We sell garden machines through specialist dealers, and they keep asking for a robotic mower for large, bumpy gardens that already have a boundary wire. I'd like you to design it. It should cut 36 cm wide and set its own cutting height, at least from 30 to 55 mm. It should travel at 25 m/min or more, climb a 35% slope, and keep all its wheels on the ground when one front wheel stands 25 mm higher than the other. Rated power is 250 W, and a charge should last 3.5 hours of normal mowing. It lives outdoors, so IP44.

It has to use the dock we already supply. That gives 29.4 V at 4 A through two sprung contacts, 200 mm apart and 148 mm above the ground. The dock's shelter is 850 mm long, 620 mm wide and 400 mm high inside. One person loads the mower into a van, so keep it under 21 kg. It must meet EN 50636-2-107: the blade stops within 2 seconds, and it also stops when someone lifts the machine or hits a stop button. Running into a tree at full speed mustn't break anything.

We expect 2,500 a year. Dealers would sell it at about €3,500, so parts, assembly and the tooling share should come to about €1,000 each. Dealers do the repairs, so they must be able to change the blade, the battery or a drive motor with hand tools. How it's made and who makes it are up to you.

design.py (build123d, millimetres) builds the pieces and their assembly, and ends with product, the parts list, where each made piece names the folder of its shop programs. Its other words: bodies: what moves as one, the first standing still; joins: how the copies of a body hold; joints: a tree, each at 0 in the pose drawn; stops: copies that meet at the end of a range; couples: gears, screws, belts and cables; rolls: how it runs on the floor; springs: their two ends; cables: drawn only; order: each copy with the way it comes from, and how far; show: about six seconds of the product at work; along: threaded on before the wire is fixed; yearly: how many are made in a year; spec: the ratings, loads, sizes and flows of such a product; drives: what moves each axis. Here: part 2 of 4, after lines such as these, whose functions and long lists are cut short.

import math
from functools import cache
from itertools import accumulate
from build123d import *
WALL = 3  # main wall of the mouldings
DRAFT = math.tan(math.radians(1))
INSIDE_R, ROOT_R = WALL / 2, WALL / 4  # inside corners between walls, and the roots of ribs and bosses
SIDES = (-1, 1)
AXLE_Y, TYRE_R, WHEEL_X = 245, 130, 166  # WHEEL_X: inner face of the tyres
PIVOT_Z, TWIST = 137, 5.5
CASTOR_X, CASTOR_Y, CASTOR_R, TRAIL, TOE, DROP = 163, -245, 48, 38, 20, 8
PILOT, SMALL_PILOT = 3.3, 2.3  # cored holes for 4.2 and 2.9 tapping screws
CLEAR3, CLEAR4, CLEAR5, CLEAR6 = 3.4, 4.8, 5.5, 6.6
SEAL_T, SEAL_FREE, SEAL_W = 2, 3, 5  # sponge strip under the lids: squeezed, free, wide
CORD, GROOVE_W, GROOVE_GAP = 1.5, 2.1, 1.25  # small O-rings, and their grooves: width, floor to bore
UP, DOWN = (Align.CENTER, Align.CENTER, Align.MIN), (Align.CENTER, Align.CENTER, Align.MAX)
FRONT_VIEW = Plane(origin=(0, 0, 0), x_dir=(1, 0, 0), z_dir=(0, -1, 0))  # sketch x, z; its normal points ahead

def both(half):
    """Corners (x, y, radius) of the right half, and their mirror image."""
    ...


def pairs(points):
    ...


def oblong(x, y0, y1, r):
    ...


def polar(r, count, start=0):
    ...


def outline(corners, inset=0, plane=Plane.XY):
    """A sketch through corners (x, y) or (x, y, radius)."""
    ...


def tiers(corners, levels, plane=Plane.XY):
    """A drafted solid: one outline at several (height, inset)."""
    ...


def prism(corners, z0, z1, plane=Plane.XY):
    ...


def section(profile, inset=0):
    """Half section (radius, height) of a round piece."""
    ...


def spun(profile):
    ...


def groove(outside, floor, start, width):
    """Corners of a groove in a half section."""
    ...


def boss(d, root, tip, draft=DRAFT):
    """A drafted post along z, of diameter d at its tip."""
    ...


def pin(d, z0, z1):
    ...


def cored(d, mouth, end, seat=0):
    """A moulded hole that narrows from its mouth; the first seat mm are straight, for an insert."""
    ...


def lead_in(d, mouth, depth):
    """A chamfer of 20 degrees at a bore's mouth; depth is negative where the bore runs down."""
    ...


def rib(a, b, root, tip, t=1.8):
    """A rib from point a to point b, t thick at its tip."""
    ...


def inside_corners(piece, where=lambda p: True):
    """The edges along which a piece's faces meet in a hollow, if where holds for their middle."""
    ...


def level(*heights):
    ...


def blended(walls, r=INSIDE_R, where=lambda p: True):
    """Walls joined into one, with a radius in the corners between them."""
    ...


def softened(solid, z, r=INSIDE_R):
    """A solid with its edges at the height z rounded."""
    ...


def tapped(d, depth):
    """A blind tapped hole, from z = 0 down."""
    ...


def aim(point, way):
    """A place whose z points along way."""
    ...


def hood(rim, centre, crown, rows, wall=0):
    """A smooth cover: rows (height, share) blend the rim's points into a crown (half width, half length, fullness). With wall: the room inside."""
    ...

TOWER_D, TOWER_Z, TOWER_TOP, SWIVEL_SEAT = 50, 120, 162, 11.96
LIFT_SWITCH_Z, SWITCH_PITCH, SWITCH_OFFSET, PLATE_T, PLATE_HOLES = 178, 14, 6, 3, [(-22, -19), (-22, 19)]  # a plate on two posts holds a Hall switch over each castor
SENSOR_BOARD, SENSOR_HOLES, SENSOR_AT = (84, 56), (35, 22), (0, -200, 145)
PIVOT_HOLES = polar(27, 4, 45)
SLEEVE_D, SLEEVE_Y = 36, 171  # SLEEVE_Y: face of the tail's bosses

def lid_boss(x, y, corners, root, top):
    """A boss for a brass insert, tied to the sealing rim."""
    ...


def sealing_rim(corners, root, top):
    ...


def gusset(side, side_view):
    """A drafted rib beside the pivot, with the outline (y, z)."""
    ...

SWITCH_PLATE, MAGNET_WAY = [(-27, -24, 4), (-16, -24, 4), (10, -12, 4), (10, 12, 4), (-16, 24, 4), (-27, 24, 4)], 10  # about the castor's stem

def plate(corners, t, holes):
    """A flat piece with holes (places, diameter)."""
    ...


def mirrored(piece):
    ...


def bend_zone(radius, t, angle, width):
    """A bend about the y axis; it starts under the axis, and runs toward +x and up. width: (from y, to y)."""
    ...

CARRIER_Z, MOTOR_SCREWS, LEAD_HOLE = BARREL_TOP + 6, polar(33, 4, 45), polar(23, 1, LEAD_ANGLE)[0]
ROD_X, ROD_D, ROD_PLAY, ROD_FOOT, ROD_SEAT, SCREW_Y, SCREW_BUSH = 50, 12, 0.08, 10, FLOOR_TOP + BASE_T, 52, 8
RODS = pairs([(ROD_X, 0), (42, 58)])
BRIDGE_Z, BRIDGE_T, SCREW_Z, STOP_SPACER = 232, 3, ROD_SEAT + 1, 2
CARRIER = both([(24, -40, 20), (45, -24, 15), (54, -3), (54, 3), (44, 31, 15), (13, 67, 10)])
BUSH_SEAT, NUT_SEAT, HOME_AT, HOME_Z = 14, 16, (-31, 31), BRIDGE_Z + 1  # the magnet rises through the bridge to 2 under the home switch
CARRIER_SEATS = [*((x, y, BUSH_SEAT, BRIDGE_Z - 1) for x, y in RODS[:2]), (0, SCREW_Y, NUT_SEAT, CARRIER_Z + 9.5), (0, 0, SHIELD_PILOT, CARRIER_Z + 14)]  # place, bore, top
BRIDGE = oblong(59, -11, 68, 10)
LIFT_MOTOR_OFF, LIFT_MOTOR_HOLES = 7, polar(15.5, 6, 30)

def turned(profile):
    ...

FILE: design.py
def make_motor_carrier():
    """A die casting, with reamed seats for the bushes, the nut and the motor's pilot."""
    top, lean = CARRIER_Z + WALL, 1.5 * DRAFT
    with BuildPart() as carrier:
        add(tiers(CARRIER, [(CARRIER_Z, 0), (top + 7, 0.3)]))
        add(tiers(CARRIER, [(top, 3), (top + 7, 2.5)]), mode=Mode.SUBTRACT)
        add([tiers(oblong(ROD_X, -1, 1, 0), [(top, -0.3), (top + 10, 0)]), tiers(oblong(1, 0, SCREW_Y, 0), [(top, -0.3), (top + 6, 0)])])
        for x, y, d, z in CARRIER_SEATS:
            with Locations((x, y)):
                add(boss(d + 5, CARRIER_Z, z, lean))
                add(pin(d, CARRIER_Z, z), mode=Mode.SUBTRACT)
        with Locations(HOME_AT):
            add(boss(7, top, HOME_Z, DRAFT))
            add(pin(5, HOME_Z - 3, HOME_Z), mode=Mode.SUBTRACT)
        with Locations(*MOTOR_SCREWS):
            add(pin(CLEAR3, CARRIER_Z, top), mode=Mode.SUBTRACT)
        with Locations(LEAD_HOLE):
            add(pin(9, CARRIER_Z, top), mode=Mode.SUBTRACT)
    return carrier.part


BRIDGE_SCREWS = [(x, y + SCREW_Y - LIFT_MOTOR_OFF) for x, y in LIFT_MOTOR_HOLES[::2]]
HOME_SCREWS = [(HOME_AT[0] + s * SWITCH_PITCH / 2, HOME_AT[1] - SWITCH_OFFSET) for s in SIDES]
PLUG_AT, PLUG_D, PLUG_L, CLIP_T, CLIP_REACH = (34, 20), 13.5, 56, 0.8, 14  # the blade motor's plug lies in a clip on the bridge
CLIP_SCREW = (PLUG_AT[0] + CLIP_REACH, PLUG_AT[1])
BRIDGE_HOLES, BRIDGE_THREADS = [(RODS, CLEAR5), ([(0, SCREW_Y)], 12.3), (BRIDGE_SCREWS, CLEAR3), ([HOME_AT], MAGNET_WAY)], [*HOME_SCREWS, CLIP_SCREW]


def make_lift_bridge():
    return plate(BRIDGE, BRIDGE_T, [*BRIDGE_HOLES, (BRIDGE_THREADS, 3)])


# ---------------------------------------------------------------- castors (drawn on the right, about the swivel, trailing to +y)
FORK_T, FORK_Z, FORK_X, FORK_R, TAB_R, FORK_Y = 3, 103, 31, 14, 3, (-16, 34)
FORK_LEG = [(FORK_Y[0], FORK_Z - FORK_R), (FORK_Y[0], 76, 10), (TRAIL - 9, CASTOR_R - 14, 12), (TRAIL + 17, CASTOR_R - 8, 12), (FORK_Y[1], 76, 10), (FORK_Y[1], FORK_Z - FORK_R)]
TAB_Y, TAB_Z, TAB_SCREWS = (FORK_Y[0], 16), 80, [(-9, 89), (4, 89)]
FORK_TOP = [(TAB_R + FORK_T - FORK_X, TAB_Y[0]), (FORK_X - FORK_R, FORK_Y[0]), (FORK_X - FORK_R, FORK_Y[1]), (0, FORK_Y[1]), (-20, TAB_Y[1]), (TAB_R + FORK_T - FORK_X, TAB_Y[1])]
FORK_TAB, STEM_HOLE = [(TAB_Y[0], FORK_Z - TAB_R), (TAB_Y[0], TAB_Z, 3), (TAB_Y[1], TAB_Z, 3), (TAB_Y[1], FORK_Z - TAB_R)], 10.2
SHIELD = [(-18, 107, 5), (-18, 78, 10), (TRAIL - 10, CASTOR_R - 13, 12), (TRAIL + 12, CASTOR_R - 11, 12), (83, 55, 2), (52, 84, 30), (18, 107, 15)]
SHIELD_RIB = 7
GUIDE_TOP = TOWER_TOP + 2.5  # the guide's flange and circlip hold both bearings on their shoulders
# The greased stem slides through a wiper in the guide's mouth; a spring in the guide pushes it out when the wheel leaves the ground
STEM_END, STEM_TOP, STEM_CLIP, STEM_SEAT, STEM_STEP, GUIDE_STEP, STEM_WIPER = 90, 176, GUIDE_TOP + DROP, 113, 142, 158, 4
STEM_WIRE, STEM_SPRING_D, STEM_FREE, STEM_COILS = 0.6, 9.5, 32, 6  # 4.3 N on the ground, 2.1 N dropped
WIPER_TOP = STEM_SEAT + STEM_WIPER + 0.2
STEM_GUIDE = [(8.3, STEM_SEAT), (10, STEM_SEAT), (10, TOWER_Z - 0.8), (7.5, TOWER_Z - 0.8), (7.5, TOWER_Z), (6.005, TOWER_Z), *groove(6.005, 5.75, TOWER_TOP + 0.1, 1.1), (6.005, GUIDE_TOP - 0.4), (5.8, GUIDE_TOP),
              (4, GUIDE_TOP), (4, GUIDE_STEP), (4.9, GUIDE_STEP), (4.9, GUIDE_STEP - 1), (5, GUIDE_STEP - 1), (5, WIPER_TOP), (8, WIPER_TOP), (8, STEM_SEAT + 0.3)]
CASTOR_STEM = [(0, STEM_END), (3.2, STEM_END), (4, STEM_END + 0.8), (4, FORK_Z - 2), (3.1, FORK_Z - 2), (3.1, FORK_Z + 0.3), (4.7, FORK_Z + 0.3), (5, FORK_Z + 0.6), (5, FORK_Z + FORK_T),
               (12, FORK_Z + FORK_T), (12.5, FORK_Z + FORK_T + 0.5), (12.5, STEM_SEAT - 1.5), (11, STEM_SEAT), (4.96, STEM_SEAT), (4.96, STEM_STEP - 0.5), (4.7, STEM_STEP),
               (3.96, STEM_STEP), *groove(3.96, 3.5, STEM_CLIP - 0.05, 1), (3.96, STEM_TOP - 0.4), (3.6, STEM_TOP), (2.5, STEM_TOP), (2.5, STEM_TOP - 3), (0, STEM_TOP - 3)]
HUB_SEAT, CASTOR_HALF = 16, 25  # inner face of each 608 bearing; half the tyre's width
CASTOR_AXLE = [(0, -FORK_X), (3.6, -FORK_X), (4, 0.4 - FORK_X), (4, -HUB_SEAT), (5.5, -HUB_SEAT), (5.5, HUB_SEAT), (4, HUB_SEAT), (4, FORK_X - 0.4), (3.6, FORK_X), (0, FORK_X)]
CASTOR_HUB = [(10, 0), (12.6, 0), (13, 12), (14, 14), (14.2, 20.5, INSIDE_R), (33, 20.5, INSIDE_R), (33.4, 0), (36, 0), (36.4, 20.5, INSIDE_R), (38.5, 20.5), (38.5, 23), (10.96, 23), (10.96, HUB_SEAT), (9.7, HUB_SEAT)]
CASTOR_TYRE = [(36, 0), (36.4, 20.5, INSIDE_R), (39, 20.5), (39, CASTOR_HALF - 1), (44.5, CASTOR_HALF, 4), (CASTOR_R, 9, 50), (CASTOR_R, -9, 50), (44.5, -CASTOR_HALF, 4), (39, 1 - CASTOR_HALF), (39, -20.5), (36.4, -20.5, INSIDE_R)]
LOOP_D, LOOP_R, LOOP_Y, LOOP_FLAT = 8, 12, -41, 20
LOOP_X, LOOP_END = FORK_X + FORK_T + LOOP_D / 2, TRAIL + 9


@cache
def make_right_castor_fork():
    with BuildPart() as fork:
        extrude(outline(FORK_TOP, 0, Plane.XY.offset(FORK_Z)), FORK_T, dir=(0, 0, 1))
        add(bend_zone(FORK_R, FORK_T, 90, FORK_Y).moved(Pos(FORK_X - FORK_R, 0, FORK_Z - FORK_R) * Rot(Y=-90)))
        add(prism(FORK_LEG, FORK_X, FORK_X + FORK_T, Plane.YZ))
        add(bend_zone(TAB_R, FORK_T, 90, TAB_Y).moved(Pos(TAB_R + FORK_T - FORK_X, 0, FORK_Z - TAB_R) * Rot(Y=180)))
        add(prism(FORK_TAB, -FORK_X, FORK_T - FORK_X, Plane.YZ))
        add(pin(STEM_HOLE, FORK_Z, FORK_Z + FORK_T), mode=Mode.SUBTRACT)
        with Locations(aim((FORK_X, TRAIL, CASTOR_R), (1, 0, 0))):
            add(pin(CLEAR5, 0, FORK_T), mode=Mode.SUBTRACT)
        with Locations(*[aim((-FORK_X, y, z), (1, 0, 0)) for y, z in TAB_SCREWS]):
            add(pin(CLEAR4, 0, FORK_T), mode=Mode.SUBTRACT)
    return fork.part


def make_left_castor_fork():
    return mirrored(make_right_castor_fork())


@cache
def make_right_castor_shield():
    face = -FORK_X - WALL
    with BuildPart() as shield:
        add(tiers(SHIELD, [(-FORK_X, 0), (face - SHIELD_RIB, 0.2)], Plane.YZ))
        add(tiers(SHIELD, [(face, 2.4), (face - SHIELD_RIB, 2.2)], Plane.YZ), mode=Mode.SUBTRACT)
        lower = [(-30, CASTOR_R - 20), (TRAIL + 14, CASTOR_R - 20), (TRAIL + 14, CASTOR_R + 9), (-30, CASTOR_R + 9)]
        add(tiers(lower, [(face, 0), (face - SHIELD_RIB, -1)], Plane.YZ), mode=Mode.SUBTRACT)  # the loop lies here
        add(tiers([(15, 102), (17, 103), (41, 66), (39, 65)], [(face, 0), (face - SHIELD_RIB, 0.2)], Plane.YZ))
        for (y, z), d in [((TRAIL, CASTOR_R), CLEAR5), *((p, CLEAR4) for p in TAB_SCREWS)]:
            with Locations(aim((face, y, z), (1, 0, 0))):
                add(pin(d, 0, WALL), mode=Mode.SUBTRACT)
    return shield.part


def make_left_castor_shield():
    return mirrored(make_right_castor_shield())


def make_castor_stem():
    return turned(CASTOR_STEM)


def make_stem_guide():
    return turned(STEM_GUIDE)


def make_stem_spring():
    with BuildPart() as spring:
        Cylinder(STEM_SPRING_D / 2, GUIDE_STEP - STEM_STEP, align=UP)
        Hole(STEM_SPRING_D / 2 - STEM_WIRE)
    return spring.part


def make_castor_axle():
    with BuildPart() as axle:
        revolve(section(CASTOR_AXLE), Axis.Z)
        with Locations(*[aim((0, 0, s * FORK_X), (0, 0, s)) for s in SIDES]):
            add(tapped(5, 11), mode=Mode.SUBTRACT)
    return axle.part


def make_castor_hub_half():
    return turned(CASTOR_HUB)


def make_castor_tyre():
    return turned(CASTOR_TYRE)


def make_loop_guard():
    """Bent rod; both ends are pressed flat toward the inside, and drilled for the axle screws."""
    thick, wide, round_y = 0.4 * LOOP_D, 1.96 * LOOP_D, LOOP_END - LOOP_FLAT - 1.2 * LOOP_D
    with BuildPart() as loop:
        with BuildLine() as path:
            FilletPolyline((LOOP_X, round_y), (LOOP_X, LOOP_Y), (0, LOOP_Y), radius=LOOP_R)
        with BuildSketch(Plane(origin=(0, LOOP_Y, 0), z_dir=(1, 0, 0))):
            Circle(LOOP_D / 2)
        sweep(path=path.line)
        with BuildSketch(FRONT_VIEW.offset(-round_y)) as rod:
            with Locations((LOOP_X, 0)):
                RectangleRounded(LOOP_D, LOOP_D, LOOP_D / 2 - 0.05)
        with BuildSketch(FRONT_VIEW.offset(LOOP_FLAT - LOOP_END)) as flat:
            with Locations((LOOP_X - (LOOP_D - thick) / 2, 0)):
                RectangleRounded(thick, wide, thick / 2 - 0.05)
        loft(ruled=True)
        extrude(flat.sketch, -LOOP_FLAT)
        with Locations(aim((LOOP_X, TRAIL, 0), (1, 0, 0))):
            Hole(CLEAR5 / 2, LOOP_D)
        mirror(about=Plane.YZ)
    return loop.part


# ---------------------------------------------------------------- body pivot (z along the pivot, as the product's y)
PIVOT_D, PIVOT_FLANGE_R, PIVOT_FLANGE_T, TUBE_FLANGE_T, PIVOT_FACE_Y, SLEEVE_END, STOP_R = 25, 36, 5, 7, 191, 126, 26.5
STOP_PIN, BUFFER_D, STOP_HOLE = 6, 9, 14
PIVOT_CLIP, TUBE_ENDS = SLEEVE_END - 1.5 - 1.4, (119, PIVOT_FACE_Y + 7.5)
SLEEVE_SEAL, TUBE_SEAL, PIVOT_BUSH = SLEEVE_Y - 6, PIVOT_FACE_Y + 3, 15
SLEEVE_GROOVE = SLEEVE_D / 2 + 0.05 - GROOVE_GAP
PIVOT_SLEEVE = [(14.5, SLEEVE_END), (SLEEVE_D / 2 - 1, SLEEVE_END), (SLEEVE_D / 2, SLEEVE_END + 1), *groove(SLEEVE_D / 2, SLEEVE_GROOVE, SLEEVE_SEAL, GROOVE_W),
                (SLEEVE_D / 2, SLEEVE_Y), (PIVOT_FLANGE_R - 0.5, SLEEVE_Y), (PIVOT_FLANGE_R, SLEEVE_Y + 0.5),
                (PIVOT_FLANGE_R, SLEEVE_Y + PIVOT_FLANGE_T - 0.5), (PIVOT_FLANGE_R - 0.5, SLEEVE_Y + PIVOT_FLANGE_T), (14.5, SLEEVE_Y + PIVOT_FLANGE_T), (14, SLEEVE_Y + PIVOT_FLANGE_T - 0.5), (14, SLEEVE_END + 0.5)]
# The circlip sits on a 24 mm step, which passes the sleeve's O-ring freely; behind its groove a lead-in to ISO 3601-2 opens the ring
CLIP_SEAT, CLIP_GROOVE, CLIP_W, TUBE_LEAD_Y, TUBE_LEAD = 23.9, 22.9, 1.3, SLEEVE_END - 1, math.radians(18)
PIVOT_TUBE = [(9.5, TUBE_ENDS[0]), (CLIP_SEAT / 2 - 0.5, TUBE_ENDS[0]), (CLIP_SEAT / 2, TUBE_ENDS[0] + 1), *groove(CLIP_SEAT / 2, CLIP_GROOVE / 2, PIVOT_CLIP, CLIP_W),
              (CLIP_SEAT / 2, TUBE_LEAD_Y), (12.46, TUBE_LEAD_Y + (12.46 - CLIP_SEAT / 2) / math.tan(TUBE_LEAD)), (12.46, SLEEVE_Y + PIVOT_FLANGE_T + 1.6), (17, SLEEVE_Y + PIVOT_FLANGE_T + 1.6),
              (17, PIVOT_FACE_Y - TUBE_FLANGE_T), (PIVOT_FLANGE_R - 0.5, PIVOT_FACE_Y - TUBE_FLANGE_T), (PIVOT_FLANGE_R, PIVOT_FACE_Y - TUBE_FLANGE_T + 0.5), (PIVOT_FLANGE_R, PIVOT_FACE_Y - 0.5), (PIVOT_FLANGE_R - 0.5, PIVOT_FACE_Y),
              (12.46, PIVOT_FACE_Y), *groove(12.46, PIVOT_D / 2 - GROOVE_GAP, TUBE_SEAL, GROOVE_W), (12.46, TUBE_ENDS[1] - 1), (11.7, TUBE_ENDS[1]), (9.5, TUBE_ENDS[1]), (9, TUBE_ENDS[1] - 0.5), (9, TUBE_ENDS[0] + 0.5)]
STOPS = [(-STOP_R, 0), (STOP_R, 0)]


def flanged(profile, holes):
    """A turned piece with holes (places, diameter, from z, to z) through its flange."""
    with BuildPart() as piece:
        revolve(section(profile), Axis.Z)
        for places, d, z0, z1 in holes:
            with Locations(*places):
                add(pin(d, z0, z1), mode=Mode.SUBTRACT)
    return piece.part


def make_pivot_sleeve():
    span = SLEEVE_Y, SLEEVE_Y + PIVOT_FLANGE_T
    return flanged(PIVOT_SLEEVE, [(PIVOT_HOLES, CLEAR4, *span), (STOPS, STOP_HOLE, *span)])


def make_pivot_tube():
    span = PIVOT_FACE_Y - TUBE_FLANGE_T, PIVOT_FACE_Y
    return flanged(PIVOT_TUBE, [(PIVOT_HOLES, CLEAR4, *span), (STOPS, STOP_PIN, *span)])


# ---------------------------------------------------------------- rear module
BOX_X, BOX_Y, BOX_Z, BOX_FLANGE_Z, BOX_RIM_Z = 136, (203, 358), 98, 181, 197
BOX = oblong(BOX_X, *BOX_Y, 14)
BOX_LEAN = DRAFT * (BOX_FLANGE_Z - BOX_Z)
BOX_SCREWS = pairs([(70, 195.5), (143.5, 225), (143.5, 335), (70, 365.5)])
MOUNT_X, MOUNT_D, MOUNT_HOLES, SHELF_Y, SHELF_TOP = 150, 54, polar(33.5, 4, 45), (211, 302), 168
SHELF = [(SHELF_Y[0], BOX_Z), (SHELF_Y[1], BOX_Z), (SHELF_Y[1], SHELF_TOP), (SHELF_Y[1] - WALL, SHELF_TOP), (SHELF_Y[1] - WALL, BOX_Z + WALL, INSIDE_R),
         (SHELF_Y[0] + WALL, BOX_Z + WALL, INSIDE_R), (SHELF_Y[0] + WALL, SHELF_TOP), (SHELF_Y[0], SHELF_TOP)]
PIVOT_BORE = [(0, PIVOT_FACE_Y), (PIVOT_D / 2, PIVOT_FACE_Y), (PIVOT_D / 2, PIVOT_FACE_Y + 9), (PIVOT_D / 2 - 0.5, BOX_Y[0] + 7), (0, BOX_Y[0] + 7)]  # straight under the tube's O-ring
POCKET, POCKET_Z = oblong(100, 275, 343, 5), 131  # upper half of the battery's room
GUSSET_TOP, GUSSET_FOOT = 166, 112  # the gussets' feet run under the wheel motors' cables to the battery's room
BOX_GUSSET = [(BOX_Y[0] + 2, BOX_Z + 1), (POCKET[0][1] - 1, BOX_Z + 1), (POCKET[0][1] - 1, GUSSET_FOOT), (233, GUSSET_FOOT, 8), (211, GUSSET_TOP, 3), (BOX_Y[0] + 2, GUSSET_TOP)]
BELLY_SCREWS = pairs([(116, 284), (116, 340)])
PORT_AT = (0, 210)  # a screw shuts the port for the leak test
BRACKET_X, BRACKET_Y, BRACKET_SCREW_Y, BRACKET_PITCH = 68, 200, 213, 48
BOARD_HOLES, POWER_BOARD, LOGIC_BOARD, BOARD_Y, POWER_Z, STANDOFF, BOARD_T = (72, 29), (190, 122), (160, 72), 309, 160, 30, 1.6
POWER_SHIFT = -18  # the power board reaches forward over the gear motors
FUSE_AT, FUSE_PEG = (71, 15.5), 2.4
BOARD_POSTS = pairs([(BOARD_HOLES[0], BOARD_Y + s * BOARD_HOLES[1]) for s in SIDES])
POWER_PLUGS = {"height": (-82, -54), "left wheel": (-43, -53), "blade": (0, -53), "right wheel": (43, -53), "stop": (73, -49), "charge": (87, -47), "battery": (87, 8), "link": (-87, 0)}
LOGIC_PLUGS = {"link": (-62, -3), "front": (12, -29), "rain": (-46, -29), "radio": (72, 0), "display": (-18, 29), "keypad": (26, 29), "handle": (3, 29), "pack": (72, -15)}
SENSOR_PLUGS = {"front": (0, 22), "left lift": (-9, -21), "right lift": (9, -21), "home": (0, 9)}
LEAD_AT, GLAND_D, VENT_AT = (84.5, 309), 20, (-50, 258)
# The carrying handle hangs in two posts on the rear wall, and swings out. A magnet in one of its ends faces a Hall switch in the wall,
# and turns away from it between 60 and 80 degrees, before the handle takes any weight
HANDLE_X, HANDLE_Z, HANDLE_OFF, HANDLE_D, HANDLE_DROP, HANDLE_R, HANDLE_SWITCH_X, GRIP = 55, 148, 9.5, 8, 90, 12, -32, (20, 120)
KNOB_X, KNOB_R, KNOB_L, KNOB_STUD = 100, 8, 21, 15  # the mower backs into its dock, whose springs meet two knobs on the rear wall
HANDLE_WALL = Plane(origin=(0, BOX_Y[1] - DRAFT * (BOX_FLANGE_Z - HANDLE_Z), HANDLE_Z), x_dir=(1, 0, 0), z_dir=(0, 1, -DRAFT)).location  # z points out, y down


def box_form(inset=0):
    return tiers(BOX, [(BOX_FLANGE_Z, inset), (BOX_Z + inset, BOX_LEAN + inset)])


def box_room():
    return tiers(BOX, [(BOX_FLANGE_Z + WALL, WALL), (BOX_Z + WALL, BOX_LEAN + WALL)])


def pocket_form(inset=0):
    return tiers(POCKET, [(BOX_Z - inset, inset), (POCKET_Z - inset, 0.5 + inset)])


def axle_place(side):
    """On the axle; z points outward."""
    return Pos(0, AXLE_Y, TYRE_R) * Rot(Y=90 * side)


def rear_wall_holes():
    holes = [*pairs([(HANDLE_X, CLEAR6), (KNOB_X, BRACKET_HOLE)]), (HANDLE_SWITCH_X, 8.4)]
    return [pin(d, -WALL - 1, 1).moved(aim((HANDLE_WALL * Pos(X=x)).position, (0, 1, 0))) for x, d in holes]


@cache
def make_rear_housing():
    top, pivot = BOX_FLANGE_Z + WALL, aim((0, 0, PIVOT_Z), (0, 1, 0))
    seats = [boss(PIVOT_D + 6, BOX_Y[0] + 2, PIVOT_FACE_Y).moved(pivot), *(boss(MOUNT_D + 5, BOX_X - 2, MOUNT_X).moved(axle_place(side)) for side in SIDES)]
    with BuildPart() as box:
        add(box_form())
        add(tiers(BOX, [(BOX_FLANGE_Z - 0.3, 1), (BOX_FLANGE_Z, -14), (top, -14)]))
        add(box_room(), mode=Mode.SUBTRACT)
        add(sealing_rim(BOX, top, BOX_RIM_Z))
        add(softened(pocket_form(-WALL), POCKET_Z + WALL, WALL))
        add(pocket_form(), mode=Mode.SUBTRACT)
        fillet(inside_corners(box.part), INSIDE_R)
        add([gusset(side, BOX_GUSSET) for side in SIDES])
        fillet(inside_corners(box.part), ROOT_R)
        for side in SIDES:  # shelf and ribs round each gear motor's seat
            add(tiers(SHELF, [(side * (BOX_X - 8), 0), (side * (MOUNT_X - 1), 0.3)], Plane.YZ) - box_form(WALL / 2))
        fillet(inside_corners(box.part, lambda p: BOX_Z + 1 < p.Z < SHELF_TOP - 1), INSIDE_R)
        add(blended([box_form(), *seats]) - [box_form(WALL / 2), pocket_form()])
        for x, y in BOX_SCREWS:
            add(lid_boss(x, y, BOX, top, BOX_RIM_Z + SEAL_T))
        with Locations(*BOX_SCREWS):
            add(cored(5, REAR_Z, top + 1, 8), mode=Mode.SUBTRACT)
        with Locations(*BOARD_POSTS):
            add(boss(8, POCKET_Z + WALL, POWER_Z, 0.6 * DRAFT))
            add([pin(4, POWER_Z - 7, POWER_Z), cored(5, POCKET_Z, POWER_Z - 9)], mode=Mode.SUBTRACT)
        with Locations(*BELLY_SCREWS):
            add(boss(9.6, BOX_Z + WALL, BOX_Z + 12))
            add(pin(5, BOX_Z, BOX_Z + 10), mode=Mode.SUBTRACT)
        with Locations(PORT_AT):
            add(boss(9.6, BOX_Z + WALL, BOX_Z + 9))
            add(pin(5, BOX_Z, BOX_Z + 9), mode=Mode.SUBTRACT)
        with Locations(*map(axle_place, SIDES)):
            add(spun([(0, BOX_X - 8), (MOUNT_D / 2 - 0.2, BOX_X - 8), (MOUNT_D / 2, MOUNT_X - 1), (MOUNT_D / 2 + 0.6, MOUNT_X), (0, MOUNT_X)]), mode=Mode.SUBTRACT)
            with Locations(*MOUNT_HOLES):
                add(boss(8.8, BOX_X - 2, MOUNT_X))
                add(cored(PILOT, MOUNT_X, MOUNT_X - 14.5), mode=Mode.SUBTRACT)
        with Locations(pivot):
            add([spun(PIVOT_BORE), lead_in(PIVOT_D, PIVOT_FACE_Y, 1.5)], mode=Mode.SUBTRACT)
            with Locations(*PIVOT_HOLES):
                add(boss(8.6, BOX_Y[0] + 2, PIVOT_FACE_Y))
                add(cored(PILOT, PIVOT_FACE_Y, PIVOT_FACE_Y + 12.5), mode=Mode.SUBTRACT)
        with Locations(*pairs([(BRACKET_X + s * BRACKET_PITCH / 2, BRACKET_SCREW_Y) for s in SIDES])):
            add([pin(BRACKET_HOLE, BOX_Z, BOX_Z + WALL), pin(9.6, BOX_Z + WALL, BOX_Z + 2 * WALL)], mode=Mode.SUBTRACT)  # with a flat seat for the bonded seal
        add([pin(GLAND_D + 0.3, POCKET_Z, POCKET_Z + WALL).moved(Pos(*LEAD_AT)), pin(10, BOX_Z, BOX_Z + WALL).moved(Pos(*VENT_AT))], mode=Mode.SUBTRACT)
        add(rear_wall_holes(), mode=Mode.SUBTRACT)
    return box.part


BELLY_Z, CHANNEL_X, SKID, SKID_PLAN = 54, 20, 7, oblong(61, 324, 341, 4)
BELLY = [(BOX_Z, 110, 219, 349), (60, 107, 248, 348), (BELLY_Z, 104, 255, 346)]  # rows: height, half width, front, back
BELLY_ROOM = [(BOX_Z, 107, 222.8, 346), (61.5, 104.1, 250.6, 345), (BELLY_Z + WALL, 102.3, 256, 343.6)]
FIN_X, FIN_W = 128, 11
BATTERY, BATTERY_AT, BATTERY_SOCKET = (150, 64, 71), (-6, 309, BELLY_Z + WALL), (45, -40, 25)
BATTERY_RIB = 1.8  # from the battery to the middle of the ribs that place it
BATTERY_RIB_Y = BATTERY_AT[1] - BATTERY[1] / 2 - BATTERY_RIB
EAR = [(107.5, 275), (135, 275, 8), (135, 351, 2), (107.5, 351, 2)]


def belly_form(inset=0):
    """The tub with its guide channel, skid and two fins; with inset, their room."""
    tub = Solid.make_loft([outline(oblong(x, y0, y1, 5 - inset), 0, Plane.XY.offset(z)).outer_wire() for z, x, y0, y1 in (BELLY_ROOM if inset else BELLY)], ruled=True)
    channel = Solid.make_loft([outline(oblong(x + inset, 200, y + 1.2 * inset, INSIDE_R + inset), 0, Plane.XY.offset(z)).outer_wire() for z, x, y in
                               ((BOX_Z + 1, CHANNEL_X - 1, 229), (81 + inset, CHANNEL_X - 0.5, 239), (80 + inset, CHANNEL_X - 0.45, 243), (62 + inset, CHANNEL_X, 254 - inset / 2), (BELLY_Z - 1, CHANNEL_X + 0.3, 255))], ruled=True)
    skid = tiers([(x, y, r + inset) for x, y, r in SKID_PLAN], [(BELLY_Z + inset, inset), (BELLY_Z - SKID + inset, 1 + inset)])
    fins = [Solid.make_loft([outline([(s * FIN_X - w, y), (s * FIN_X + w, y), (s * FIN_X + w, back), (s * FIN_X - w, back)], inset, Plane.XY.offset(z)).outer_wire()
                             for z, w, y, back in ((BOX_Z, FIN_W / 2, 296 + inset, 350), (71 + inset, FIN_W / 2 - 0.5, 338 - inset / 2, 349.5))], ruled=True) for s in SIDES]
    return [tub - channel, skid, *fins]


def belly_drains():
    return [tiers(oblong(5, 253.5, 260, 1.5), [(BELLY_Z - 1, 0.5), (BELLY_Z + 8, 0)]).moved(Pos(X=s * BRACKET_X)) for s in SIDES]


def make_battery_cover():
    with BuildPart() as cover:
        add(belly_form())
        fillet(inside_corners(cover.part, level(BELLY_Z)), INSIDE_R)
        flange = blended([*belly_form(), prism(oblong(140, 210, 355, 0), BOX_Z - WALL, BOX_Z)], ROOT_R, level(BOX_Z - WALL))
        add([flange & prism([(s * x, *rest) for x, *rest in EAR], BOX_Z - 2 * WALL, BOX_Z) for s in SIDES])
        add(belly_form(WALL), mode=Mode.SUBTRACT)
        fillet(cover.edges().filter_by(lambda edge: level(BELLY_Z + WALL)(p := edge @ 0.5) and abs(p.X) < SKID_PLAN[0][0] and SKID_PLAN[0][1] < p.Y < SKID_PLAN[1][1]), WALL)
        fillet(inside_corners(cover.part, level(BELLY_Z + WALL, BELLY_Z - SKID + WALL)), INSIDE_R)
        fillet(inside_corners(cover.part, lambda p: abs(abs(p.X) - FIN_X) < FIN_W / 2 and p.Z < BOX_Z - WALL - 1), ROOT_R)
        add([rib((x, 290), (x, 328), BELLY_Z + WALL, BELLY_Z + 15) for x in (BATTERY_AT[0] + s * (BATTERY[0] / 2 + BATTERY_RIB) for s in SIDES)])
        add(rib((-50, BATTERY_RIB_Y), (50, BATTERY_RIB_Y), BELLY_Z + WALL, BELLY_Z + 15))
        fillet(inside_corners(cover.part, level(BELLY_Z + WALL)), ROOT_R)
        with Locations(*BELLY_SCREWS):
            add(pin(CLEAR4, BOX_Z - WALL, BOX_Z), mode=Mode.SUBTRACT)
        add(belly_drains(), mode=Mode.SUBTRACT)
    return cover.part


BRACKET_T, BRACKET_R, BRACKET_ANGLE, BRACKET_HALF, BRACKET_FOOT, BRACKET_SLOT, BRACKET_HOLE = 1.5, 3, 55, 31, 18, 8, 4.5
BRACKET_TONGUE = [(0, -BRACKET_HALF), (12, -BRACKET_HALF + 2, 20), (38, -9, 8), (38, 9, 8), (12, BRACKET_HALF - 2, 20), (0, BRACKET_HALF),
                  (0, BRACKET_SLOT), (12, BRACKET_SLOT, 7.5), (12, -BRACKET_SLOT, 7.5), (0, -BRACKET_SLOT)]
BRACKET_BASE = [(0, -BRACKET_HALF), (0, -BRACKET_SLOT), (-8, -BRACKET_SLOT, 5), (-8, BRACKET_SLOT, 5), (0, BRACKET_SLOT), (0, BRACKET_HALF), (-BRACKET_FOOT, BRACKET_HALF, 2), (-BRACKET_FOOT, -BRACKET_HALF, 2)]
BRACKET_HOLES = [(BRACKET_Y - BRACKET_SCREW_Y, s * BRACKET_PITCH / 2) for s in SIDES]


def make_skid_bracket():
    """Its tongue, toward +x, leads sticks and stones under the rear housing's edge."""
    bend = Pos(Z=BRACKET_T + BRACKET_R)
    with BuildPart() as bracket:
        extrude(outline(BRACKET_BASE), BRACKET_T, dir=(0, 0, 1))
        add([bend_zone(BRACKET_R, BRACKET_T, BRACKET_ANGLE, (s * BRACKET_SLOT, s * BRACKET_HALF)).moved(bend) for s in SIDES])
        add(prism(BRACKET_TONGUE, 0, BRACKET_T).moved(bend * Rot(Y=-BRACKET_ANGLE) * Pos(Z=-BRACKET_T - BRACKET_R)))
        with Locations(*BRACKET_HOLES):
            Hole(BRACKET_HOLE / 2)
    return bracket.part


REAR_Z, REAR_TOP, REAR_CENTRE, REAR_SKIRT = BOX_RIM_Z + SEAL_T, 278, (0, sum(BOX_Y) / 2), 17.6
REAR_RIM = both([(0, 204), (50, 204), (95, 204.5), (120, 208), (132, 220), (135, 245), (135, 280.5), (135, 316), (132, 341), (120, 353), (95, 356.5), (50, 357), (0, 357)])
REAR_ROWS = [(REAR_Z + 1, 0), (225, 0.07), (248, 0.2), (264, 0.42), (274, 0.72), (REAR_TOP, 1)]
STOP_AT, DISPLAY_AT, RADIO_AT, RAIN_PINS = (0, 242), (-20, 294), (62, 246), [(-76, 246), (-62, 246)]
DISPLAY, DISPLAY_HOLES, KEYPAD, RADIO, RADIO_HOLES = (76, 54), (44, 22), oblong(80, 260, 328, 6), (62, 34), (27, 0)
TAIL_AT, TAIL_SLOT = (70, DISPLAY_AT[1]), (4, 21)  # passes the keypad's 17.8 x 2.5 plug, beside the keys
PANEL_Z = REAR_TOP - WALL - 8  # tips of the bosses under the panel
PANEL_POSTS = [(DISPLAY_AT[0] + a * DISPLAY_HOLES[0], DISPLAY_AT[1] + b * DISPLAY_HOLES[1]) for a in SIDES for b in SIDES] + [(RADIO_AT[0] + s * RADIO_HOLES[0], RADIO_AT[1]) for s in SIDES]


@cache
def rear_form(wall=0):
    return hood(REAR_RIM, REAR_CENTRE, (108, 62, 5), REAR_ROWS, wall)


@cache
def make_rear_cover():
    with BuildPart() as cover:
        add(tiers(BOX, [(BOX_FLANGE_Z, -REAR_SKIRT), (REAR_Z + 1, -17), (REAR_Z + WALL, -15)]))
        add(rear_form())
        split(bisect_by=Plane.YZ)
        fillet(inside_corners(cover.part), INSIDE_R)
        mirror(about=Plane.YZ)
        add(softened(tiers(BOX, [(BOX_FLANGE_Z, -15), (REAR_Z, -14.4)]), REAR_Z), mode=Mode.SUBTRACT)
        add(rear_form(WALL), mode=Mode.SUBTRACT)
        with Locations(*BOX_SCREWS):
            add(pin(CLEAR4, REAR_Z, REAR_Z + WALL), mode=Mode.SUBTRACT)
        with Locations(*PANEL_POSTS):
            add(boss(6, REAR_TOP - WALL, PANEL_Z))
            add(pin(SMALL_PILOT, PANEL_Z, REAR_TOP - WALL + 0.5), mode=Mode.SUBTRACT)
        with Locations((*DISPLAY_AT, REAR_TOP)):
            Box(DISPLAY[0] + 1, DISPLAY[1] + 1, WALL, align=DOWN, mode=Mode.SUBTRACT)
        with Locations(TAIL_AT):
            add(prism(oblong(TAIL_SLOT[0] / 2, -TAIL_SLOT[1] / 2, TAIL_SLOT[1] / 2, 1), REAR_TOP - WALL, REAR_TOP), mode=Mode.SUBTRACT)
        for places, d in (([STOP_AT], 22.3), (RAIN_PINS, 4.3)):
            with Locations(*places):
                add(pin(d, REAR_TOP - WALL, REAR_TOP), mode=Mode.SUBTRACT)
    return cover.part


POST_R, POST_STUD, POST_TOP, HANDLE_EYE = 7, 12, HANDLE_OFF + 7.5, 8.5
HANDLE_TIP, HANDLE_LEG = -HANDLE_SWITCH_X - 6, HANDLE_X + POST_R - 1.5 + HANDLE_R  # the bends start at the mouths of the posts' eyes, which keeps the magnet over its switch
HANDLE_POST = [(0, -POST_STUD), (2.4, -POST_STUD), (3, 0.6 - POST_STUD), *groove(3, 2.3, -2, 2)[:3], (POST_R, 0), (POST_R, POST_TOP - 1), (POST_R - 1, POST_TOP), (0, POST_TOP)]

CHARGING_KNOB = [(0, -KNOB_STUD), (1.5, -KNOB_STUD), (2, 0.5 - KNOB_STUD), *groove(2, 1.55, -1.5, 1.5)[:3], (KNOB_R, 0), (KNOB_R, KNOB_L - 2.5), (KNOB_R - 2.5, KNOB_L), (0, KNOB_L)]


def make_charging_knob():
    return turned(CHARGING_KNOB)

def make_handle():
    """Bent rod, with its two ends turned in along the x axis."""
    with BuildPart() as handle:
        with BuildLine() as path:
            FilletPolyline(*both([(HANDLE_TIP, 0), (HANDLE_LEG, 0), (HANDLE_LEG, HANDLE_DROP)]), radius=HANDLE_R)
        with BuildSketch(Plane.YZ.offset(HANDLE_TIP)):
            Circle(HANDLE_D / 2)
        sweep(path=path.line)
        with Locations((HANDLE_SWITCH_X, 0)):
            add(spun([(0, -HANDLE_D), (2.5, -HANDLE_D), (2.5, 0), (0, 1.5)]), mode=Mode.SUBTRACT)
    return handle.part


def make_handle_post():
    with BuildPart() as post:
        revolve(section(HANDLE_POST), Axis.Z)
        with Locations(aim((0, 0, HANDLE_OFF), (1, 0, 0))):
            Hole(HANDLE_EYE / 2, 2 * POST_R)
    return post.part


def make_board(size, holes, hole_d, shift=0, pegs=()):
    with BuildPart() as board:
        with BuildSketch():
            with Locations((0, shift)):
                RectangleRounded(*size, 3)
            with GridLocations(2 * holes[0], 2 * holes[1], 2, 2):
                Circle(hole_d / 2, mode=Mode.SUBTRACT)
            for place in pegs:
                with Locations(place):
                    Circle(FUSE_PEG / 2, mode=Mode.SUBTRACT)
        extrude(amount=BOARD_T)
    return board.part


def make_power_board():
    return make_board(POWER_BOARD, BOARD_HOLES, 3.2, POWER_SHIFT, [FUSE_AT])


def make_logic_board():
    return make_board(LOGIC_BOARD, BOARD_HOLES, 3.2)


def make_sensor_board():
    return make_board(SENSOR_BOARD, SENSOR_HOLES, 3.2)


# ---------------------------------------------------------------- wheel drives (z runs outward along the axle, from the middle of the mower)
GEAR_X, GEAR_D, GEAR_HOLES, AXLE_BEARING_X, AXLE_STEP_X, AXLE_END = 142, 52, polar(22.5, 4), 168, 190, 219
# The 6002 bearing slides onto the shaft by hand and is bonded with retaining compound, so that no pressing force goes through the gearbox; its outer ring floats in an H7 bore, 1 short of the shoulder
AXLE_SEAT = 14.97  # the shaft under it, 15 f7
GEAR_HOLE, FLANGE_GROOVE = 4.3, 25.45  # ISO 273 fine holes for the gear screws, and outside them the floor of the O-ring's groove
AXLE_FLANGE = [(16.5, GEAR_X), (26.2, GEAR_X), (26.75, GEAR_X + 1), (26.75, GEAR_X + 2.5), (FLANGE_GROOVE, GEAR_X + 2.5), (FLANGE_GROOVE, GEAR_X + 5.2), (26.75, GEAR_X + 5.2), (26.75, MOUNT_X), (38.5, MOUNT_X), (39, MOUNT_X + 0.5),
               (39, MOUNT_X + 5.5), (38.5, MOUNT_X + 6), (28, MOUNT_X + 6), (28, 161.5), (27.5, 162), (18.5, 162), (18.5, 186.5), (18, 187), (13.5, 187), (13, 186.5), (13, AXLE_BEARING_X + 10), (16.01, AXLE_BEARING_X + 10), (16.01, GEAR_X + 0.5)]
WEB_X, HUB_FLANGE_X, WHEEL_SCREWS, KEY_X, KEY, KEYWAY_R = 213, 207, polar(21, 4, 45), 205, (4, 20), 7.8
WHEEL_HUB = [(6.5, AXLE_STEP_X), (12.5, AXLE_STEP_X), (13, AXLE_STEP_X + 0.5), (13, HUB_FLANGE_X), (26.5, HUB_FLANGE_X), (27, HUB_FLANGE_X + 0.5), (27, WEB_X - 0.5), (26.5, WEB_X), (13, WEB_X), (13, AXLE_END + 0.5), (12.5, AXLE_END + 1),
             (6.5, AXLE_END + 1), (6.01, AXLE_END + 0.5), (6.01, AXLE_STEP_X + 0.5)]
BAND, BAND_PITCH, BANDS, BEAD_R, TYRE_WALL, TREAD, LUGS = 31, 37, 3, 93, 2.8, 4, 24
STRETCH, SPLINE_R, SPLINE_ROOT = 1.2, 94.5, 0.5  # the beads are stretched over the rim, whose splines drive them
WHEEL_OUT = WHEEL_X + (BANDS - 1) * BAND_PITCH + BAND
CLAMP_SCREWS, CLAMP_R = polar(79, 8, 22.5), 102
WHEEL_RIM = [(13.1, WEB_X), (62, WEB_X, 3), (63, WHEEL_X, 2), (BEAD_R - 1, WHEEL_X), (BEAD_R, WHEEL_OUT, INSIDE_R), (CLAMP_R, WHEEL_OUT), (CLAMP_R, WHEEL_OUT + WALL, 1.5), (BEAD_R - 2.5, WHEEL_OUT + WALL, 1), (BEAD_R - 4.4, WHEEL_X + WALL, INSIDE_R),
             (66, WHEEL_X + WALL, INSIDE_R), (65, WEB_X + WALL, 5), (13.1, WEB_X + WALL)]
SPACER = [(SPLINE_R, 0), (SPLINE_R + 3.5, 0), (SPLINE_R + 3.4, BAND_PITCH - BAND), (SPLINE_R + 0.1, BAND_PITCH - BAND)]
WHEEL_COVER = [(13.1, WEB_X + WALL), (30, WEB_X + WALL, 4), (42, WHEEL_OUT - 1, 3), (89, WHEEL_OUT - 3), (89, WHEEL_OUT - 0.5, 1), (40, WHEEL_OUT + 1.6, 5.5), (28, WEB_X + 2 * WALL, 1.5), (13.1, WEB_X + 2 * WALL)]


def make_axle_flange():
    return flanged(AXLE_FLANGE, [(MOUNT_HOLES, CLEAR4, MOUNT_X, MOUNT_X + 6), (GEAR_HOLES, GEAR_HOLE, GEAR_X, 162)])


def make_wheel_hub():
    with BuildPart() as hub:
        add(flanged(WHEEL_HUB, [(WHEEL_SCREWS, CLEAR5, HUB_FLANGE_X, WEB_X)]))
        with Locations((0, 0, AXLE_STEP_X)):  # keyway to DIN 6885
            Box(KEYWAY_R, KEY[0], 40, align=(Align.MIN, Align.CENTER, Align.MIN), mode=Mode.SUBTRACT)
    return hub.part


def make_wheel_rim():
    with BuildPart() as rim:
        revolve(section(WHEEL_RIM), Axis.Z)
        with PolarLocations(0, LUGS // 2, 180 / LUGS):
            add(tiers([(BEAD_R - 3, -2.1), (SPLINE_R, -2.1), (SPLINE_R, 2.1), (BEAD_R - 3, 2.1)], [(WHEEL_OUT, 0), (WHEEL_X + 2, 1)]) - boss(2 * BEAD_R - 4.4, WHEEL_OUT, WHEEL_X, 0.6 * DRAFT))
        fillet(inside_corners(rim.part, lambda p: WHEEL_X + BAND < p.Z < WHEEL_OUT - BAND), SPLINE_ROOT)
        with Locations(*CLAMP_SCREWS):
            add(boss(8.6, WHEEL_X + WALL, WHEEL_X + 14))
            add(cored(PILOT, WHEEL_X, WHEEL_X + 14), mode=Mode.SUBTRACT)
        with Locations(*WHEEL_SCREWS):
            add(pin(CLEAR5, WEB_X, WEB_X + WALL), mode=Mode.SUBTRACT)
    return rim.part


def make_wheel_cover():
    return flanged(WHEEL_COVER, [(WHEEL_SCREWS, CLEAR5, WEB_X + WALL, WEB_X + 2 * WALL)])


def make_clamp_ring():
    return flanged([(70, -WALL, 1), (CLAMP_R, -WALL, 1.5), (CLAMP_R, 0), (70, 0)], [(CLAMP_SCREWS, CLEAR4, -WALL, 0)])


def make_tyre_spacer():
    return turned(SPACER)


@cache
def make_tyre():
    """A band about z = 0; its tread is a zigzag between recesses from both sides."""
    half, hoop, crown = BAND / 2, BEAD_R - STRETCH + TYRE_WALL, TYRE_R - TREAD - TYRE_WALL
    cell = [(r, s * (r * math.tan(math.pi / LUGS) - TYRE_WALL / 2), 3) for r, s in ((hoop, -1), (crown - 1, -1), (crown - 1, 1), (hoop, 1))]
    with BuildPart() as tyre:
        revolve(section([(BEAD_R - STRETCH, -half, INSIDE_R), (TYRE_R, -half, 1.5), (TYRE_R, half, 1.5), (BEAD_R - STRETCH, half, INSIDE_R)]), Axis.Z)
        with PolarLocations(0, LUGS):  # hollowed from one side
            add(tiers(cell, [(half, 0), (TYRE_WALL - half, 0.5)]), mode=Mode.SUBTRACT)
        with PolarLocations(SPLINE_R - 0.3, LUGS, 180 / LUGS):
            Box(4, 3.4, BAND, align=(Align.MAX, Align.CENTER, Align.CENTER), mode=Mode.SUBTRACT)
        for side in SIDES:
            recess = prism(both([(13, side * (half + 1)), (7, 0, 5)]), TYRE_R - TREAD, TYRE_R + 1, Plane.YZ)
            with PolarLocations(0, LUGS, side * 90 / LUGS):
                add(recess, mode=Mode.SUBTRACT)
    return tyre.part


# ---------------------------------------------------------------- bought parts
HEADS = {"TAPPING 4.2": (4.2, 8, 3.5), "TAPPING 2.9": (2.9, 5.5, 2.4), "ISO7045 M3": (3, 5.6, 2.4), "ISO7045 M4": (4, 8, 3.1), "ISO7045 M5": (5, 9.5, 3.7),
         "ISO7380 M4": (4, 7.6, 2.2), "ISO7380 M5": (5, 9.5, 2.75), "ISO4762 M3": (3, 5.5, 3), "ISO4762 M4": (4, 7, 4), "ISO4762 M5": (5, 8.5, 5)}  # thread, head, its height
# Machine screws that have no lock nut or lock washer, and the set screw, go in with thread-locking compound
SCREWS = {"Lid screw": "ISO7045 M4x10", "Rear cover screw": "ISO7045 M4x10", "Battery cover screw": "ISO7045 M4x10", "Guard screw": "TAPPING 4.2x16", "Skirt screw": "TAPPING 4.2x16",
          "Long skirt screw": "TAPPING 4.2x50", "Cover screw": "ISO7045 M4x45", "Lobe screw": "ISO7045 M4x10", "Ring screw": "TAPPING 2.9x9.5", "Base screw": "ISO7380 M4x16",
          "Bridge screw": "ISO7045 M5x12", "Height motor screw": "ISO7045 M3x6", "Home switch screw": "ISO7045 M3x6", "Lift switch screw": "ISO7045 M3x6", "Plate screw": "TAPPING 2.9x9.5", "Clip screw": "ISO7045 M3x6", "Motor screw": "ISO4762 M3x16",
          "Blade screw": "ISO4762 M5x12", "Sensor board screw": "TAPPING 2.9x9.5", "Beam screw": "ISO7045 M5x12", "Bumper screw": "ISO7045 M4x12", "Apron screw": "TAPPING 4.2x19",
          "Sleeve screw": "TAPPING 4.2x16", "Pivot screw": "TAPPING 4.2x19", "Axle screw": "ISO7380 M5x16", "Shield screw": "ISO7380 M4x12", "Bracket screw": "ISO7380 M4x12", "Port screw": "ISO7380 M4x10",
          "Board screw": "ISO7045 M3x6", "Panel screw": "TAPPING 2.9x9.5", "Rain pin": "ISO7380 M4x12", "Gear screw": "ISO4762 M4x30",
          "Flange screw": "TAPPING 4.2x19", "Wheel screw": "ISO7045 M5x20", "Clamp screw": "TAPPING 4.2x16", "Shaft screw": "ISO4762 M4x12"}
WEDGE, SPRUNG, WAVE, BONDED = "wedge-lock washer pair DIN 25201", "spring lock washer DIN 127 B", "wave washer DIN 137 B", "bonded seal, nitrile,"
WEDGE_T, BONDED_T = 1.8, 1
WASHERS = {"Blade washer": (WEDGE, 5, 5.4, 9, WEDGE_T), "Bridge washer": (WEDGE, 5, 5.4, 9, WEDGE_T), "Beam washer": (WEDGE, 5, 5.4, 9, WEDGE_T), "Axle washer": (WEDGE, 5, 5.4, 9, WEDGE_T),
           "Shaft lock washer": (WEDGE, 4, 4.4, 7.6, WEDGE_T), "Bumper washer": (SPRUNG, 4, 4.1, 7.6, 0.9), "Motor washer": (SPRUNG, 3, 3.1, 6.2, 0.8), "Height motor washer": (WAVE, 3, 3.2, 7, 0.5),
           "Ring screw seal": (BONDED, 3, 3.6, 7.5, BONDED_T), "Gear screw seal": (BONDED, 4, 4.1, 7, BONDED_T), "Contact seal": (BONDED, 4, 4.5, 9, BONDED_T), "Rain pin seal": (BONDED, 4, 4.5, 9, BONDED_T),
           "Bracket seal": (BONDED, 4, 4.5, 9, BONDED_T), "Port seal": (BONDED, 4, 4.5, 9, BONDED_T), "Switch seal": (BONDED, 8, 8.7, 14, BONDED_T), "Handle seal": (BONDED, 6, 6.7, 11, BONDED_T)}  # kind, thread, bore, outside, thickness
BEARINGS = {"608": (8, 12.5, 22, 7), "6001": (12, 17.1, 28, 8), "6002": (15, 20.4, 32, 9), "6901": (12, 15.8, 24, 6)}  # bore, between the rings, outside, width


@cache
def make_screw(use):
    kind, length = SCREWS[use].split("x")
    (d, head, high), length = HEADS[kind], float(length)
    tip, point = (0.1 * d, 0.8 * d) if kind.startswith("TAPPING") else (0.39 * d, 0.12 * d)
    with BuildPart() as screw:
        revolve(section([(0, -length), (tip, -length), (d / 2, point - length), (d / 2, 0), (head / 2, 0), (head / 2, high, high * (0.1 if "4762" in kind else 0.7)), (0, high)]), Axis.Z)
        with BuildSketch(Plane.XY.offset(high)):
            RegularPolygon(0.35 * d, 6)
        extrude(amount=-high / 2, mode=Mode.SUBTRACT)
    return screw.part


@cache
def make_ring(bore, d, z0, z1):
    """Washers, inserts, sleeves and bearing rings."""
    return turned([(bore / 2, z0), (d / 2, z0), (d / 2, z1), (bore / 2, z1)])


def make_washer(use):
    _, _, bore, d, t = WASHERS[use]
    return make_ring(bore, d, 0, t)


def make_inner_ring(size):
    bore, between, _, width = BEARINGS[size]
    return make_ring(bore, between, 0, width)


def make_outer_ring(size):
    _, between, d, width = BEARINGS[size]
    return turned([(between / 2 + 0.1, 0.3), (d / 2 - 1.5, 0.3), (d / 2 - 1.5, 0), (d / 2, 0), (d / 2, width), (d / 2 - 1.5, width), (d / 2 - 1.5, width - 0.3), (between / 2 + 0.1, width - 0.3)])


@cache
def make_nut(d, flats, hexagon, high=0):
    with BuildPart() as nut:
        with BuildSketch():
            RegularPolygon(flats / 2, 6, major_radius=False)
        extrude(amount=hexagon)
        Cylinder(0.46 * flats, high or hexagon, align=UP)
        Hole(d / 2)
    return nut.part


@cache
def make_e_clip(groove, d, t):
    with BuildPart() as clip:
        with BuildSketch():
            Circle(d / 2)
            Circle(groove / 2, mode=Mode.SUBTRACT)
            Rectangle(d, 0.85 * groove, align=(Align.MIN, Align.CENTER), mode=Mode.SUBTRACT)
        extrude(amount=t)
    return clip.part


@cache
def make_circlip(seat, t, web, lug, hole):
    """To DIN 471: the groove's diameter, thickness, widest web, height of the lugs, plier holes."""
    gap, r = 0.17 * seat, seat / 2
    with BuildPart() as clip:
        with BuildSketch():
            with Locations((0, 0.2 * web)):
                Circle(r + 0.8 * web)
            with Locations((0, -0.3 * seat)):
                Rectangle(gap + 4 * hole, seat, align=(Align.CENTER, Align.MAX))
            Circle(r + lug, mode=Mode.INTERSECT)
            Circle(r, mode=Mode.SUBTRACT)
            Rectangle(gap, seat, align=(Align.CENTER, Align.MAX), mode=Mode.SUBTRACT)
            with Locations(*pairs([(gap / 2 + hole, -math.sqrt((r + lug / 2) ** 2 - (gap / 2 + hole) ** 2))])):
                Circle(hole / 2, mode=Mode.SUBTRACT)
        extrude(amount=t)
    return clip.part


@cache
def make_spring_pin(d, length):
    r, wall = d / 2, d / 5
    with BuildPart() as spring_pin:
        revolve(section([(r - wall, 0), (r - 0.3, 0), (r, 1), (r, length - 1), (r - 0.3, length), (r - wall, length)]), Axis.Z)
        Box(0.6, d, length, align=(Align.CENTER, Align.MAX, Align.MIN), mode=Mode.SUBTRACT)
    return spring_pin.part


@cache
def make_bush(bore, d, length, flange, t):
    return turned([(bore / 2, t - length), (d / 2 - 0.4, t - length), (d / 2, t - length + 0.8), (d / 2, 0), (flange / 2, 0), (flange / 2, t), (bore / 2 + 0.3, t), (bore / 2, t - 0.3)])


@cache
def make_shaft_seal(bore, d, width=7):
    r, h = bore / 2, (d - bore) / 2
    case = [(0.93, 0), (1, 0.1), (1, 0.9), (0.93, 1), (0.76, 1), (0.72, 0.95), (0.72, 0.28)]
    lip = [(0.3, 0.28), (0.25, 0.42), (0.3, 0.56), (0.41, 0.66), (0.3, 0.76), (0.36, 0.88), (0.23, 0.95), (0, 0.72), (0.205, 0.28), (0.22, 0)]
    return turned([(r + a * h, b * width) for a, b in case] + [(r + a * width, b * width) for a, b in lip])


@cache
def make_o_ring(bore, cord=CORD):
    with BuildPart() as ring:
        Torus((bore + cord) / 2, cord / 2)
    return ring.part


@cache
def make_disc(d, length, lead):
    """Disc magnets, the vent and the motor's plug."""
    return turned([(0, 0), (d / 2 - lead, 0), (d / 2, lead), (d / 2, length - lead), (d / 2 - lead, length), (0, length)])


def make_set_screw():
    with BuildPart() as screw:
        revolve(section([(0, -5), (1.55, -5), (2, -4.5), (2, 0), (0, 0)]), Axis.Z)
        with BuildSketch():
            RegularPolygon(1, 6, major_radius=False)
        extrude(amount=-2, mode=Mode.SUBTRACT)
    return screw.part


def make_key():
    with BuildPart() as key:
        with BuildSketch():
            SlotOverall(KEY[1], KEY[0])
        extrude(amount=KEY[0])
    return key.part


def make_standoff():
    with BuildPart() as standoff:
        with BuildSketch():
            RegularPolygon(2.75, 6, major_radius=False, rotation=30)
        extrude(amount=STANDOFF)
        Cylinder(1.5, 6, align=DOWN)
        add(pin(3, STANDOFF - 6, STANDOFF), mode=Mode.SUBTRACT)
    return standoff.part


def make_sponge_seal(corners):
    with BuildPart() as strip:
        extrude(outline(corners, (WALL - SEAL_W) / 2), SEAL_FREE, dir=(0, 0, -1))
        extrude(outline(corners, (WALL + SEAL_W) / 2), SEAL_FREE, dir=(0, 0, -1), mode=Mode.SUBTRACT)
    return strip.part


GLAND_THREAD, GLAND_L, STRANDS = 10, 26, polar(3.1, 3)


def make_gland():
    with BuildPart() as gland:
        revolve(section([(0, -GLAND_THREAD), (GLAND_D / 2, -GLAND_THREAD), (GLAND_D / 2, 7), (11.5, 7), (11.5, GLAND_L, 4), (0, GLAND_L)]), Axis.Z)
        add(make_nut(GLAND_D, 24, 4))
        with Locations(*STRANDS):
            Hole(2.4)
    return gland.part


@cache
def make_wave_spring(bore, d, t, high):
    """Three waves, from z = 0 to high."""
    def edge(r, z):
        return Edge.make_spline([Vector(x, y, z + (high - t) / 2 * (1 + math.sin(k * math.pi / 6))) for k, (x, y) in enumerate(polar(r, 36))], periodic=True)
    edges = [edge(bore / 2, 0), edge(d / 2, 0), edge(d / 2, t), edge(bore / 2, t)]
    with BuildPart() as spring:
        add(Solid(Shell([Face.make_surface_from_curves(a, b) for a, b in zip(edges, edges[1:] + edges[:1])])).fix())
    return spring.part


def make_lead_clip():
    """A P-clip round the y axis, with its foot toward +x."""
    r = PLUG_D / 2 + CLIP_T
    with BuildPart() as clip:
        Cylinder(r, 12, rotation=(90, 0, 0))
        with Locations((0, 0, -r)):
            Box(CLIP_REACH + 5, 12, 2 * CLIP_T, align=(Align.MIN, Align.CENTER, Align.MIN))
        Cylinder(PLUG_D / 2, 12, rotation=(90, 0, 0), mode=Mode.SUBTRACT)
        with Locations((CLIP_REACH, 0)):
            Hole(CLEAR3 / 2)
    return clip.part


SWITCH_NOSE, SWITCH_BACK = 8, 12


def make_handle_switch():
    with BuildPart() as switch:
        revolve(section([(0, -SWITCH_BACK), (4, -SWITCH_BACK), (4, SWITCH_NOSE - 0.5), (3.5, SWITCH_NOSE), (0, SWITCH_NOSE)]), Axis.Z)
        with BuildSketch():
            RegularPolygon(6.5, 6, major_radius=False)
        extrude(amount=-3)
    return switch.part


TERMINAL_T, TERMINAL_L = 0.8, 12.6


def make_ring_terminal():
    with BuildPart() as terminal:
        with BuildSketch():
            Circle(4.25)
            Rectangle(TERMINAL_L, 3, align=(Align.MIN, Align.CENTER))
            Circle(2.15, mode=Mode.SUBTRACT)
        extrude(amount=TERMINAL_T)
        with Locations(aim((TERMINAL_L, 0, 2.05), (-1, 0, 0))):
            Cylinder(2, 4.8, align=UP)
            Cylinder(1.2, 4.8, align=UP, mode=Mode.SUBTRACT)
    return terminal.part


SWITCH = (25.5, 11, 3)


def make_hall_switch():
    with BuildPart() as switch:
        with Locations((0, SWITCH_OFFSET - 4)):
            Box(*SWITCH, align=UP)
        fillet(switch.edges().filter_by(Axis.Z), 1)
        with GridLocations(SWITCH_PITCH, 0, 2, 1):
            Hole(1.6)
    return switch.part


STATOR_D, STATOR_BORE, STACK, WINDINGS, ROTOR_D, ROTOR_BORE, SLOTS, POLES, LEADS_R = 60, 43, 10, 4.5, 41.8, 33, 18, 20, 25.5


def make_stator():
    with BuildPart() as stack:
        add(make_ring(STATOR_BORE, STATOR_D, 0, STACK))
        with PolarLocations(STATOR_BORE / 2, SLOTS):
            Box(2.4, 1.2, STACK, align=UP, mode=Mode.SUBTRACT)
    return stack.part


def make_windings():
    with BuildPart() as windings:
        for z, way in ((0, -1), (STACK, 1)):
            revolve(section([(22.8, z), (28.2, z), (28.2, z + way * WINDINGS, 1.5), (22.8, z + way * WINDINGS, 1.5)]), Axis.Z)
        with Locations((0, 0, -WINDINGS), (0, 0, STACK + WINDINGS)):
            with PolarLocations(LEADS_R, SLOTS):
                Box(8, 0.9, 1.5 * WINDINGS, mode=Mode.SUBTRACT)
    return windings.part


def make_motor_leads():
    top = STACK + WINDINGS
    with BuildPart() as leads:
        add(make_ring(STATOR_BORE + 0.8, 2 * LEADS_R + 4, top, top + 1.2))  # board of the Hall sensors
        with PolarLocations(STATOR_BORE / 2 + 0.65, 3, -12, 36):
            with Locations((0, 0, STACK + 0.2)):
                Box(1, 2.8, WINDINGS + 0.6, align=UP)
        with PolarLocations(LEADS_R, 3, 174, 18):
            add(pin(1.6, top, top + 15))
    return leads.part


def make_rotor():
    with BuildPart() as rotor:
        add(make_ring(ROTOR_BORE, ROTOR_D, -2, STACK + 2))
        with PolarLocations(ROTOR_D / 2, POLES):
            Box(4.8, 0.5, 3 * STACK, mode=Mode.SUBTRACT)
    return rotor.part


HEIGHT_MOTOR_L = 67.8


def make_height_motor():
    with BuildPart() as motor:
        with Locations((0, -LIFT_MOTOR_OFF)):
            add(spun([(0, 0), (18.5, 0), (18.5, -24), (17.25, -24), (17.25, -54.8, 2), (5, -54.8), (5, -57.3), (16.25, -57.3), (16.25, -58.9), (7, -58.9), (7, -HEIGHT_MOTOR_L), (0, -HEIGHT_MOTOR_L)]))
            with Locations((0, -11, -57.3)):
                Box(15, 6, 7, align=DOWN)  # plug
            with Locations(*LIFT_MOTOR_HOLES):
                add(pin(3, -3, 0), mode=Mode.SUBTRACT)
        Cylinder(6, 6, align=UP)
        Cylinder(3.03, 12, mode=Mode.SUBTRACT)
    return motor.part


def make_height_motor_shaft():
    with BuildPart() as shaft:
        revolve(section([(0, -5.9), (3, -5.9), (3, 20.5), (2.5, 21), (0, 21)]), Axis.Z)
        with Locations((0, 2.5, 9)):
            Box(6, 6, 12, align=(Align.CENTER, Align.MIN, Align.MIN), mode=Mode.SUBTRACT)
    return shaft.part


GEAR_BACK, GEAR_TAP = 26, 12
END_THREAD, END_TAP = 4, 10  # the 12 mm shaft's end is tapped to DIN 332-2


def make_wheel_motor():
    r = GEAR_D / 2
    with BuildPart() as motor:
        revolve(section([(0, GEAR_BACK), (r - 1, GEAR_BACK, 3), (r - 1, 78), (r, 78), (r, GEAR_X - 0.5), (r - 0.5, GEAR_X), (15.97, GEAR_X), (15.97, GEAR_X + 3), (9.05, GEAR_X + 3), (9.05, GEAR_X - 12), (0, GEAR_X - 12)]), Axis.Z)
        with Locations(*GEAR_HOLES):
            add(pin(4, GEAR_X - GEAR_TAP, GEAR_X), mode=Mode.SUBTRACT)
    return motor.part


KEY_SEAT = Plane(origin=(3.5, 0, KEY_X), x_dir=(0, 0, 1), z_dir=(1, 0, 0)).location


def make_wheel_motor_shaft():
    with BuildPart() as shaft:
        revolve(section([(0, GEAR_X - 11.9), (9, GEAR_X - 11.9), (9, AXLE_BEARING_X), (AXLE_SEAT / 2, AXLE_BEARING_X), (AXLE_SEAT / 2, AXLE_STEP_X - 1.5), (7, AXLE_STEP_X), (6, AXLE_STEP_X), (6, AXLE_END - 0.5), (5.5, AXLE_END),
                         (END_THREAD / 2, AXLE_END), (END_THREAD / 2, AXLE_END - END_TAP), (0, AXLE_END - END_TAP)]), Axis.Z)
        add(make_key().moved(KEY_SEAT), mode=Mode.SUBTRACT)
    return shaft.part


def make_block(size, corner):
    """The battery and its pad."""
    with BuildPart() as block:
        Box(*size, align=UP)
        fillet(block.edges().filter_by(Axis.Z), corner)
    return block.part


def make_battery():
    with BuildPart() as battery:
        add(make_block(BATTERY, 6))
        with Locations(aim(BATTERY_SOCKET, (0, 1, 0))):
            Cylinder(8, 10, align=UP)
    return battery.part
